**Kick-off: steel lug wheel for walk-behind power tillers**

Owners of 5 to 12 hp tillers lose drive when they plough or ridge wet clay. The tyres fill and spin. We want a steel lug wheel, sold in pairs, that goes on in place of the 16-inch rubber wheel. Plan for 3,000 wheels a year.

**Fit**
- It bolts to the tiller's own wheel holder: flange up to 130 mm across, four equally spaced M10 bolts. The pitch circle varies from 90 to 110 mm between tillers. Bolt clearance to ISO 273 medium.
- The holder's sleeve, up to 36 mm across, stands proud of the flange face.
- One part number for left and right.
- Diameter 406 mm over everything, within 10 mm, to suit gearing and hitch height.
- Width at most 150 mm, with no more than 75 mm on the gearbox side of the flange face.
- Mass 6.5 kg or less; one person fits it in the field.

**Work**
- Rated load 1,000 N and torque 200 N m per wheel, with 500 N sideways at the ground when the tiller is slewed. No lasting set.
- A stone may put the full load and pull on one edge.
- Life 500 working hours at about 2.5 km/h.
- Lugs bite at least 15 mm before the rim carries the wheel.
- Openings in the rim at least 30 mm wide, so clods fall out.
- Wet soil, short road crossings, and storage outdoors with mud still on.

**Money**
Works cost under 20 euros a wheel. Dedicated tooling under 4,000 euros in total.

**Shop**
We are a small farm-implement maker with lathes, drills, saws, a press brake, presses, bending rolls, welding bays and a paint line. Local suppliers offer castings, forgings, laser and plasma cutting, machining, galvanising, rubber and steel stock.

The designer's answer:

**What the ground does to the wheel**

At a radius of 203 mm, 200 N m is a pull of 200,000 / 203 = 985 N. With the 1,000 N load that makes 1,404 N on the lowest lug, and 1,490 N with 500 N sideways. I let one lug take all of it.

One turn covers 1.28 m, so 500 hours at 2.5 km/h is about a million turns. Every welded joint near the rim sees that many loadings, so fatigue matters as much as yield.

**An open rim of three hoops**

A closed rim 127 mm wide in 4 mm sheet would weigh 4.6 kg and let no mud through. Three flat-bar hoops over the same width weigh 4.4 kg. They are 19 mm wide at 54 mm centres, which leaves gaps of 35 mm.

Two hoops would leave the middle of each lug unsupported. The spokes would also have to splay out from the hub to reach them. With a middle hoop, the hub plate, spokes and hoop lie in one plane, and the wheel is symmetric about it. The holder can bear on either face with the lugs still pointing forward, so one wheel serves both sides.

**Lugs that enter point first**

A straight crossbar strikes along its whole width at once. I bend each lug to a V of 108 degrees, apex forward. It then enters over about 45 mm of travel, and the side thrusts of its arms cancel. Twelve lugs stand at 30 degrees.

Each lug is 19 x 5 mm flat bar on edge. With the pull at its top edge, shared over three welded feet of 18 mm, the bending stress is 985 x 19 / (54 x 5² / 6) = 83 MPa, against a yield of 235 for S235 steel. In 4 mm bar it would be 130 MPa. That is too much for a million turns, and a stone under one end would bend the lug.

The tips need the side hoops. A free arm with the whole pull at 54 mm from the middle would bend about its thin direction: 985 x cos 36° x 55 / 79 = 555 MPa.

**Hoop thickness against a million turns**

The worst-placed apex sits 59 mm along the middle hoop from one spoke and 128 mm from the next. Taking the hoop as a beam built in at both, and leaving out both the pull and the help of the side hoops, 1,000 N gives 27.6 N m. In 19 x 10 mm bar that is 87 MPa.

A welded attachment like this stands about 80 MPa for two million cycles, and life falls with the cube of stress. That gives about 1.5 million cycles. An 8 mm bar would see 136 MPa and last about 0.4 million, so the middle hoop is 10 mm thick.

The side hoops carry no spokes. Their hard case is the stone. With 1,000 N at one lug and the neighbouring lugs holding the hoop 94 mm to each side, 8 mm bar sees about 116 MPa. In 6 mm it would be 206 MPa. The pull at the lug's top edge adds 985 x 23 / 2 / 203 = 56 MPa in the 8 mm bar, 172 in all.

**Six spokes for the sideways shove**

A full 8 mm disc inside the middle hoop would weigh about 6 kg. Plate and spokes together weigh 1.9 kg.

The sideways 500 N tilts the wheel with 500 x 203 = 101 N m. If the hoop is stiff, the worst of six spokes takes a third, 34 N m. In 25 x 8 mm bar that is 127 MPa. The torque adds 23 MPa and the load 5 MPa, about 155 MPa in all. With four spokes the worst one takes half, and the sum reaches 229 MPa, which leaves almost no margin.

Each spoke meets the hoop about 11 degrees behind an apex, so the spoke and lug welds do not share a section of the hoop.

**A hub face for several holders**

The hub is an 8 mm plate, 150 mm across, flush with the spokes. Four radial slots, 11 mm wide and 21 mm long, take M10 bolts on any pitch circle from 90 to 110 mm. Because the slots point at the axle, the bolts still centre the wheel to within their clearance. Four round holes would fit only one pitch circle.

A 20 mm washer at the largest pitch circle reaches a radius of 65 mm, the same as the flange. The spoke notches start at 68.5 mm, which leaves 3.5 mm for the weld. The 40 mm centre hole clears the sleeve by 2 mm all round.

At the 90 mm pitch circle the torque puts 1,111 N on each bolt, or 14 MPa on the slot side if friction gives nothing.

**Stock bar, and no blanking die**

The cost aim keeps everything in S235 flat bar and plate, which welds and bends cold. Cast wheels would need patterns and machined hub faces.

- **Hoops** (9,000 a year): rolled and butt welded. The seams are dressed to 0.2 mm and placed clear of lugs and spokes.
- **Lugs** (36,000): cropped and bent once over a 20 mm former. That radius is four times the thickness.
- **Spokes** (18,000): cropped square to a stop, one a stroke, with no scrap between pieces.
- **Hub plates** (3,000): laser cut. A die for 8 mm plate with slots and notches would take too much of the 4,000 euros, which must also cover the lug former and the welding fixture.

Lugs, spokes and plates are tumbled to remove burrs. The finished wheel gets primer and black paint after welding.

Bar, plate, welding wire and paint are bought in. The bolts, washers and nuts belong to the tiller.

**Straight bars on round hoops**

A lug's flat underside cannot follow a hoop. I set it so that it touches the middle hoop 9.5 mm ahead of the crown and the side hoops 9.5 mm behind it. The gap grows to 1.6 mm at the end of each side weld and 2 mm at the tip. The 4 mm fillets therefore start at the side hoop's inner edge, where the lug sits closest.

A spoke's square outer end touches the middle hoop at its corners and leaves 0.45 mm at the centre. Its inner end has a 1 mm gap in the notch, which takes up the hoop's tolerance.

**Order in the fixture**

1. Locate the hub plate, then the middle hoop on the same axis.
2. Lay in the spokes, slide them out to the hoop, and weld from alternate faces.
3. Add the side hoops.
4. Set on the lugs from outside, tack them, check runout, and weld the 36 crossings alternately across the wheel.
5. Clean, true and paint.

**Check against the brief**

- **Holder, bolts and sleeve:** met for flanges to 130 mm and pitch circles from 90 to 110 mm.
- **One wheel for both sides:** met.
- **Diameter:** met. The lug tips sweep 410 mm, within 10 of 406.
- **Width:** met at 131 mm of 150, with 62 mm of 75 on the gearbox side of the flange face.
- **Mass:** missed. It is 7.7 kg before weld metal and paint. Hoops of 8 and 6 mm would still leave it at 6.7 kg, and the middle hoop would then last only about 0.4 million turns. I keep the strength. Will the buyer take a wheel of that mass? Fitting by one person is still to be tried.
- **Rated load, torque and side load:** calculated below yield; to be tested.
- **Stone under one edge:** calculated above yield at the lug's end; to be tested, and a weak spot. If one 18 mm foot takes the whole pull at the lug's top edge, it sees 985 x cos 36° x 19 / (18 x 5² / 6) = 202 MPa. Its part along the arm adds 985 x sin 36° x 19 / (5 x 18² / 6) = 41 MPa. The load adds 1,000 / (18 x 5) = 11 MPa, which makes 254 against a yield of 235. Twist along the lug passes some of this on. In 4 mm bar the pull alone would give about 315 MPa and the lug end would bend. The thicker bar costs 0.3 kg. Before release I must work out what the twist passes on, or go to 6 mm bar: 183 MPa, for another 0.3 kg.
- **Life:** not yet shown, even when driving straight ahead; to be tested at working loads. With the full pull at the top edge every turn, 83 MPa gives the lug welds 2 x (80 / 83)³ = 1.8 million cycles. In 4 mm bar, 130 MPa would give only about half a million. The middle hoop comes out lower, at about 1.5 million, in a sum that leaves out the pull and the side hoops' help. It must be redone with both before release. In soil the pull acts nearer the hoops and the stress falls. Regular slewing at full side load also shortens the life of the spoke welds. Their 127 MPa reverses as the wheel turns, which gives 2 x (80 / 254)³ = 0.06 million turns. If the buyer slews more than that, the spokes must be thicker.
- **Bite:** met, 18.8 mm with a lug at the bottom, against 15.
- **Openings:** met at 35 mm, against 30.
- **Mud, road and storage:** to be tested. Roads wear the lugs flat, and mud held in the gaps under the lug tips will start rust. They need sealing before paint, which isn't specified yet.
- **Works cost and tooling:** not costed. Stock bar, single-bend lugs, cropped spokes and the laser-cut plate serve them.

**Next steps**

Release waits for all three:

1. Finish the lug-end and middle-hoop sums and specify the sealing, then test a wheel at its rated loads and with one lug end on a stone, then for life, with slewing, mud, road and storage included.
2. Get the buyer's answers on mass and slewing.
3. Cost the wheel and its tooling.

design.py (build123d, millimetres) builds the pieces and their assembly, and ends with product, the parts list, where each made piece names the folder of its shop programs. Its other words: bodies: what moves as one, the first standing still; joins: how the copies of a body hold; order: each copy with the way it comes from, and how far; show: about six seconds of the product at work; stands: false if it is held, hung or bolted down; mounted: what a wall, door or bench holds; spins: how it spins; part_of: the larger machine; digs: goes into the ground; yearly: how many are made in a year; spec: the ratings, loads, sizes and flows of such a product.

FILE: design.py
"""16-inch cage wheel for a power tiller: one weldment that bolts to the tiller's wheel holder.

Both faces are alike, so the same wheel serves on the left and on the right.
"""
from math import cos, hypot, radians, sin, sqrt, tan

from build123d import *


MATERIAL = "mild steel S235"
WHEEL_D = 406  # over the lugs' apexes; their tips stand 1.5 further out
WHEEL_LOAD = 1000  # newtons, rated
WHEEL_TORQUE = 200  # newton metres, rated
SIDE_LOAD = 500  # newtons along the axle, as the tiller is slewed round on its lugs

# Hoops: flat bar, rolled and closed by a butt weld
HOOP_W = 19
SIDE_HOOP_T = 8  # bears a stone under one end of a lug
MIDDLE_HOOP_T = 10  # it carries load and torque from spoke to spoke
HOOP_PITCH = 54
SEAM_W = 4  # the butt weld's bead
SEAM_H = 0.2  # what is left of it after dressing
SIDE_SEAM_ANGLE = 56
MIDDLE_SEAM_ANGLE = 250  # on the far side, clear of lugs and spokes

# Lugs: flat bar on edge, bent to a V
LUGS = 12
LUG_H = 19
LUG_T = 5  # a stone may put the whole pull on one end
LUG_V = 108  # included angle
LUG_R = 20  # inside the apex
LUG_ARM = 63  # straight length of each arm

# Spokes: flat bar in the plane of the middle hoop
SPOKES = 6  # count
SPOKE_W = 25  # width
SPOKE_T = 8  # takes the side load
SPOKE_L = 104
SPOKE_ANGLE = 37

# Hub plate: mates with the holder's flange, 4 x M10 on PCD 90 to 110 (slots as wide as ISO 273 medium holes)
# The holder, with its bolts, washers and nuts, belongs to the tiller.
PLATE_D = 150  # leaves a flat seat of 130 inside the welds
PLATE_T = SPOKE_T
CENTRE_HOLE = 40  # clears the holder's sleeve for a 23 mm hexagon axle
BOLTS = 4
BOLT_PCD = 100
BOLT_HOLE = 11
BOLT_TRAVEL = 10  # along each slot
BOLT_ANGLE = 15  # from a spoke; no slot lies in line with a notch
NOTCH_PLAY = 0.4  # a notch in the rim sets each spoke's place
ROOT_GAP = 1  # under the spoke's end: lets the weld through and takes up the hoop's tolerance

PULL = round(1000 * WHEEL_TORQUE / (WHEEL_D / 2))  # newtons at the lugs
HOOP_R = WHEEL_D / 2 - LUG_H
SPOKE_START = sqrt((HOOP_R - MIDDLE_HOOP_T) ** 2 - (SPOKE_W / 2) ** 2) - SPOKE_L  # both outer corners meet the hoop
NOTCH_W = SPOKE_W + NOTCH_PLAY
NOTCH_START = SPOKE_START - ROOT_GAP

LUG_BEND = 180 - LUG_V
LUG_MID_R = LUG_R + LUG_T / 2
SWEEP = radians(LUG_BEND / 2)  # of each arm, from the axle's direction
LUG_TIP_X = LUG_MID_R * sin(SWEEP) + LUG_ARM * cos(SWEEP)
LUG_TIP_Y = LUG_MID_R * cos(SWEEP) - LUG_ARM * sin(SWEEP)

# A lug's flat underside touches all three hoops: its apex as far ahead of their crown as its arms are behind.
APEX_SEAT_Y = sqrt(LUG_R**2 - (HOOP_W / 2) ** 2)
ARM_SEAT_Y = (LUG_R + LUG_T - (HOOP_PITCH - HOOP_W / 2) * sin(SWEEP)) / cos(SWEEP)
LUG_SHIFT = -(APEX_SEAT_Y + ARM_SEAT_Y) / 2
LUG_SEAT = sqrt(HOOP_R**2 - (APEX_SEAT_Y + LUG_SHIFT) ** 2)
AXLE_Z = LUG_SEAT + LUG_H  # the wheel stands on one lug


def rolled_hoop(thickness):
    """About z, as welded shut, with the seam on +x."""
    with BuildPart() as hoop:
        with BuildSketch():
            Circle(HOOP_R)
            with Locations((HOOP_R, 0)):
                Rectangle(2 * SEAM_H, SEAM_W)
            Circle(HOOP_R - thickness, mode=Mode.SUBTRACT)
        extrude(amount=HOOP_W / 2, both=True)
    return hoop.part


def make_side_hoop():
    return rolled_hoop(SIDE_HOOP_T)


def make_middle_hoop():
    return rolled_hoop(MIDDLE_HOOP_T)


def make_lug():
    """Standing on z = 0, the centre of its bend at the origin and the apex toward +y."""
    with BuildPart() as lug:
        with BuildSketch():
            with BuildLine():
                corner = (0, LUG_MID_R / cos(SWEEP))
                FilletPolyline((-LUG_TIP_X, LUG_TIP_Y), corner, (LUG_TIP_X, LUG_TIP_Y), radius=LUG_MID_R)
            trace(line_width=LUG_T)
        extrude(amount=LUG_H)
    return lug.part


def make_spoke():
    """Along x from its inner end."""
    with BuildPart() as spoke:
        with BuildSketch(Plane.YZ):
            Rectangle(SPOKE_W, SPOKE_T)
        extrude(amount=SPOKE_L)
    return spoke.part


def make_hub_plate():
    """Standing on z = 0, with a notch on +x. The holder's flange bears on either face."""
    with BuildPart() as plate:
        with BuildSketch():
            Circle(PLATE_D / 2)
            with PolarLocations(NOTCH_START, SPOKES):
                Rectangle(SPOKE_L, NOTCH_W, align=(Align.MIN, Align.CENTER), mode=Mode.SUBTRACT)
            with PolarLocations(BOLT_PCD / 2, BOLTS, start_angle=BOLT_ANGLE):
                SlotCenterToCenter(BOLT_TRAVEL, BOLT_HOLE, mode=Mode.SUBTRACT)
        extrude(amount=PLATE_T)
        Hole(CENTRE_HOLE / 2)
    return plate.part


def on_axle(angle, x=0):
    return Pos(x, 0, AXLE_Z) * Rot(angle, 0, 0)


FACE_ON = Plane(origin=(0, 0, 0), x_dir=(0, 0, 1), z_dir=(1, 0, 0)).location  # z along the axle, x outward
LUG_ANGLES = [i * 360 / LUGS for i in range(LUGS)]
SPOKE_ANGLES = [SPOKE_ANGLE + i * 360 / SPOKES for i in range(SPOKES)]

if __name__ == "__main__":
    side_hoop, middle_hoop = make_side_hoop(), make_middle_hoop()
    lug, spoke, hub_plate = make_lug(), make_spoke(), make_hub_plate()
    assembly = Compound(children=[
        on_axle(SPOKE_ANGLE, -PLATE_T / 2) * FACE_ON * hub_plate,  # Hub plate-1
        *[on_axle(a) * FACE_ON * Pos(SPOKE_START, 0, 0) * spoke for a in SPOKE_ANGLES],  # Spoke
        on_axle(MIDDLE_SEAM_ANGLE) * FACE_ON * middle_hoop,  # Middle hoop-1
        *[on_axle(SIDE_SEAM_ANGLE, x) * FACE_ON * side_hoop for x in (-HOOP_PITCH, HOOP_PITCH)],  # Side hoop
        *[on_axle(a) * Pos(0, LUG_SHIFT, LUG_SEAT) * lug for a in LUG_ANGLES],  # Lug
    ])

hoops = ["Side hoop-1", "Middle hoop-1", "Side hoop-2"]
lugs = [f"Lug-{i + 1}" for i in range(LUGS)]
spokes = [f"Spoke-{i + 1}" for i in range(SPOKES)]
lug_steps = [{"put": [name], "from": [0, -sin(radians(a)), cos(radians(a))], "travel": 40}
             for name, a in zip(lugs, LUG_ANGLES)]
lowest_lug = lugs[LUGS // 2]
lug_end = [HOOP_PITCH, -(LUG_SHIFT + ARM_SEAT_Y) + HOOP_W / 2 * tan(SWEEP), 0]  # on the ground, under a side hoop

product = {
    "name": "16-inch tiller cage wheel",
    "yearly": 3000,
    "part_of": "power tiller",
    "pieces": {
        "Side hoop": {"folder": "side_hoop", "material": MATERIAL, "finish": "black paint"},
        "Middle hoop": {"folder": "middle_hoop", "material": MATERIAL, "finish": "black paint"},
        "Lug": {"folder": "lug", "material": MATERIAL, "finish": "black paint"},
        "Spoke": {"folder": "spoke", "material": MATERIAL, "finish": "black paint"},
        "Hub plate": {"folder": "hub_plate", "material": MATERIAL, "finish": "black paint"},
    },
    "bodies": {"wheel": ["Hub plate-1", *spokes, *hoops, *lugs]},
    # MIG fillet welds of 4 mm: round the outer end of each spoke, and 18 long on both sides of a lug at each hoop
    # (on a side hoop from its inner edge, where the lug sits closest). A spoke's inner end is welded round its notch
    # from both faces (square butt, ISO 9692-1). The beads are not drawn
    # Each hoop is also butt welded to itself
    "joins": [
        *[[spoke, other, "weld"] for spoke in spokes for other in ("Hub plate-1", "Middle hoop-1")],
        *[[lug, hoop, "weld"] for lug in lugs for hoop in hoops],
    ],
    # The fixture holds plate and hoops on one axis. Each spoke slides out along its notch until it meets the hoop.
    "order": [
        {"put": ["Hub plate-1"]},
        {"put": ["Middle hoop-1"], "from": [1, 0, 0], "travel": 40},
        {"put": spokes, "from": [1, 0, 0], "travel": 30},
        {"put": ["Side hoop-1"], "from": [-1, 0, 0], "travel": 40},
        {"put": ["Side hoop-2"], "from": [1, 0, 0], "travel": 40},
        *lug_steps,
    ],
    "stands": False,
    "mounted": ["Hub plate-1"],  # bolted to the tiller's holder, which turns with it
    "digs": lugs,
    "spins": {"axis": [-1, 0, 0], "at": [0, 0, AXLE_Z]},
    "show": [{"move": {"spin": 720}, "seconds": 6, "steady": True}],
    "spec": {
        "size": [round(2 * LUG_TIP_X + LUG_T * sin(SWEEP)), WHEEL_D, WHEEL_D],
        "mates": [["Hub plate-1", f"PCD {BOLT_PCD}"]],
        # The soil carries the wheel and takes its pull at the lowest lug: straight ahead, in a turn, and on one end of the lug.
        "loads": [
            {"on": lowest_lug, "newtons": round(hypot(PULL, WHEEL_LOAD)), "way": [0, PULL, WHEEL_LOAD]},
            {"on": lowest_lug, "newtons": round(hypot(SIDE_LOAD, PULL, WHEEL_LOAD)), "way": [SIDE_LOAD, PULL, WHEEL_LOAD]},
            {"on": lowest_lug, "newtons": round(hypot(PULL, WHEEL_LOAD)), "way": [0, PULL, WHEEL_LOAD], "at": lug_end},
        ],
    },
}
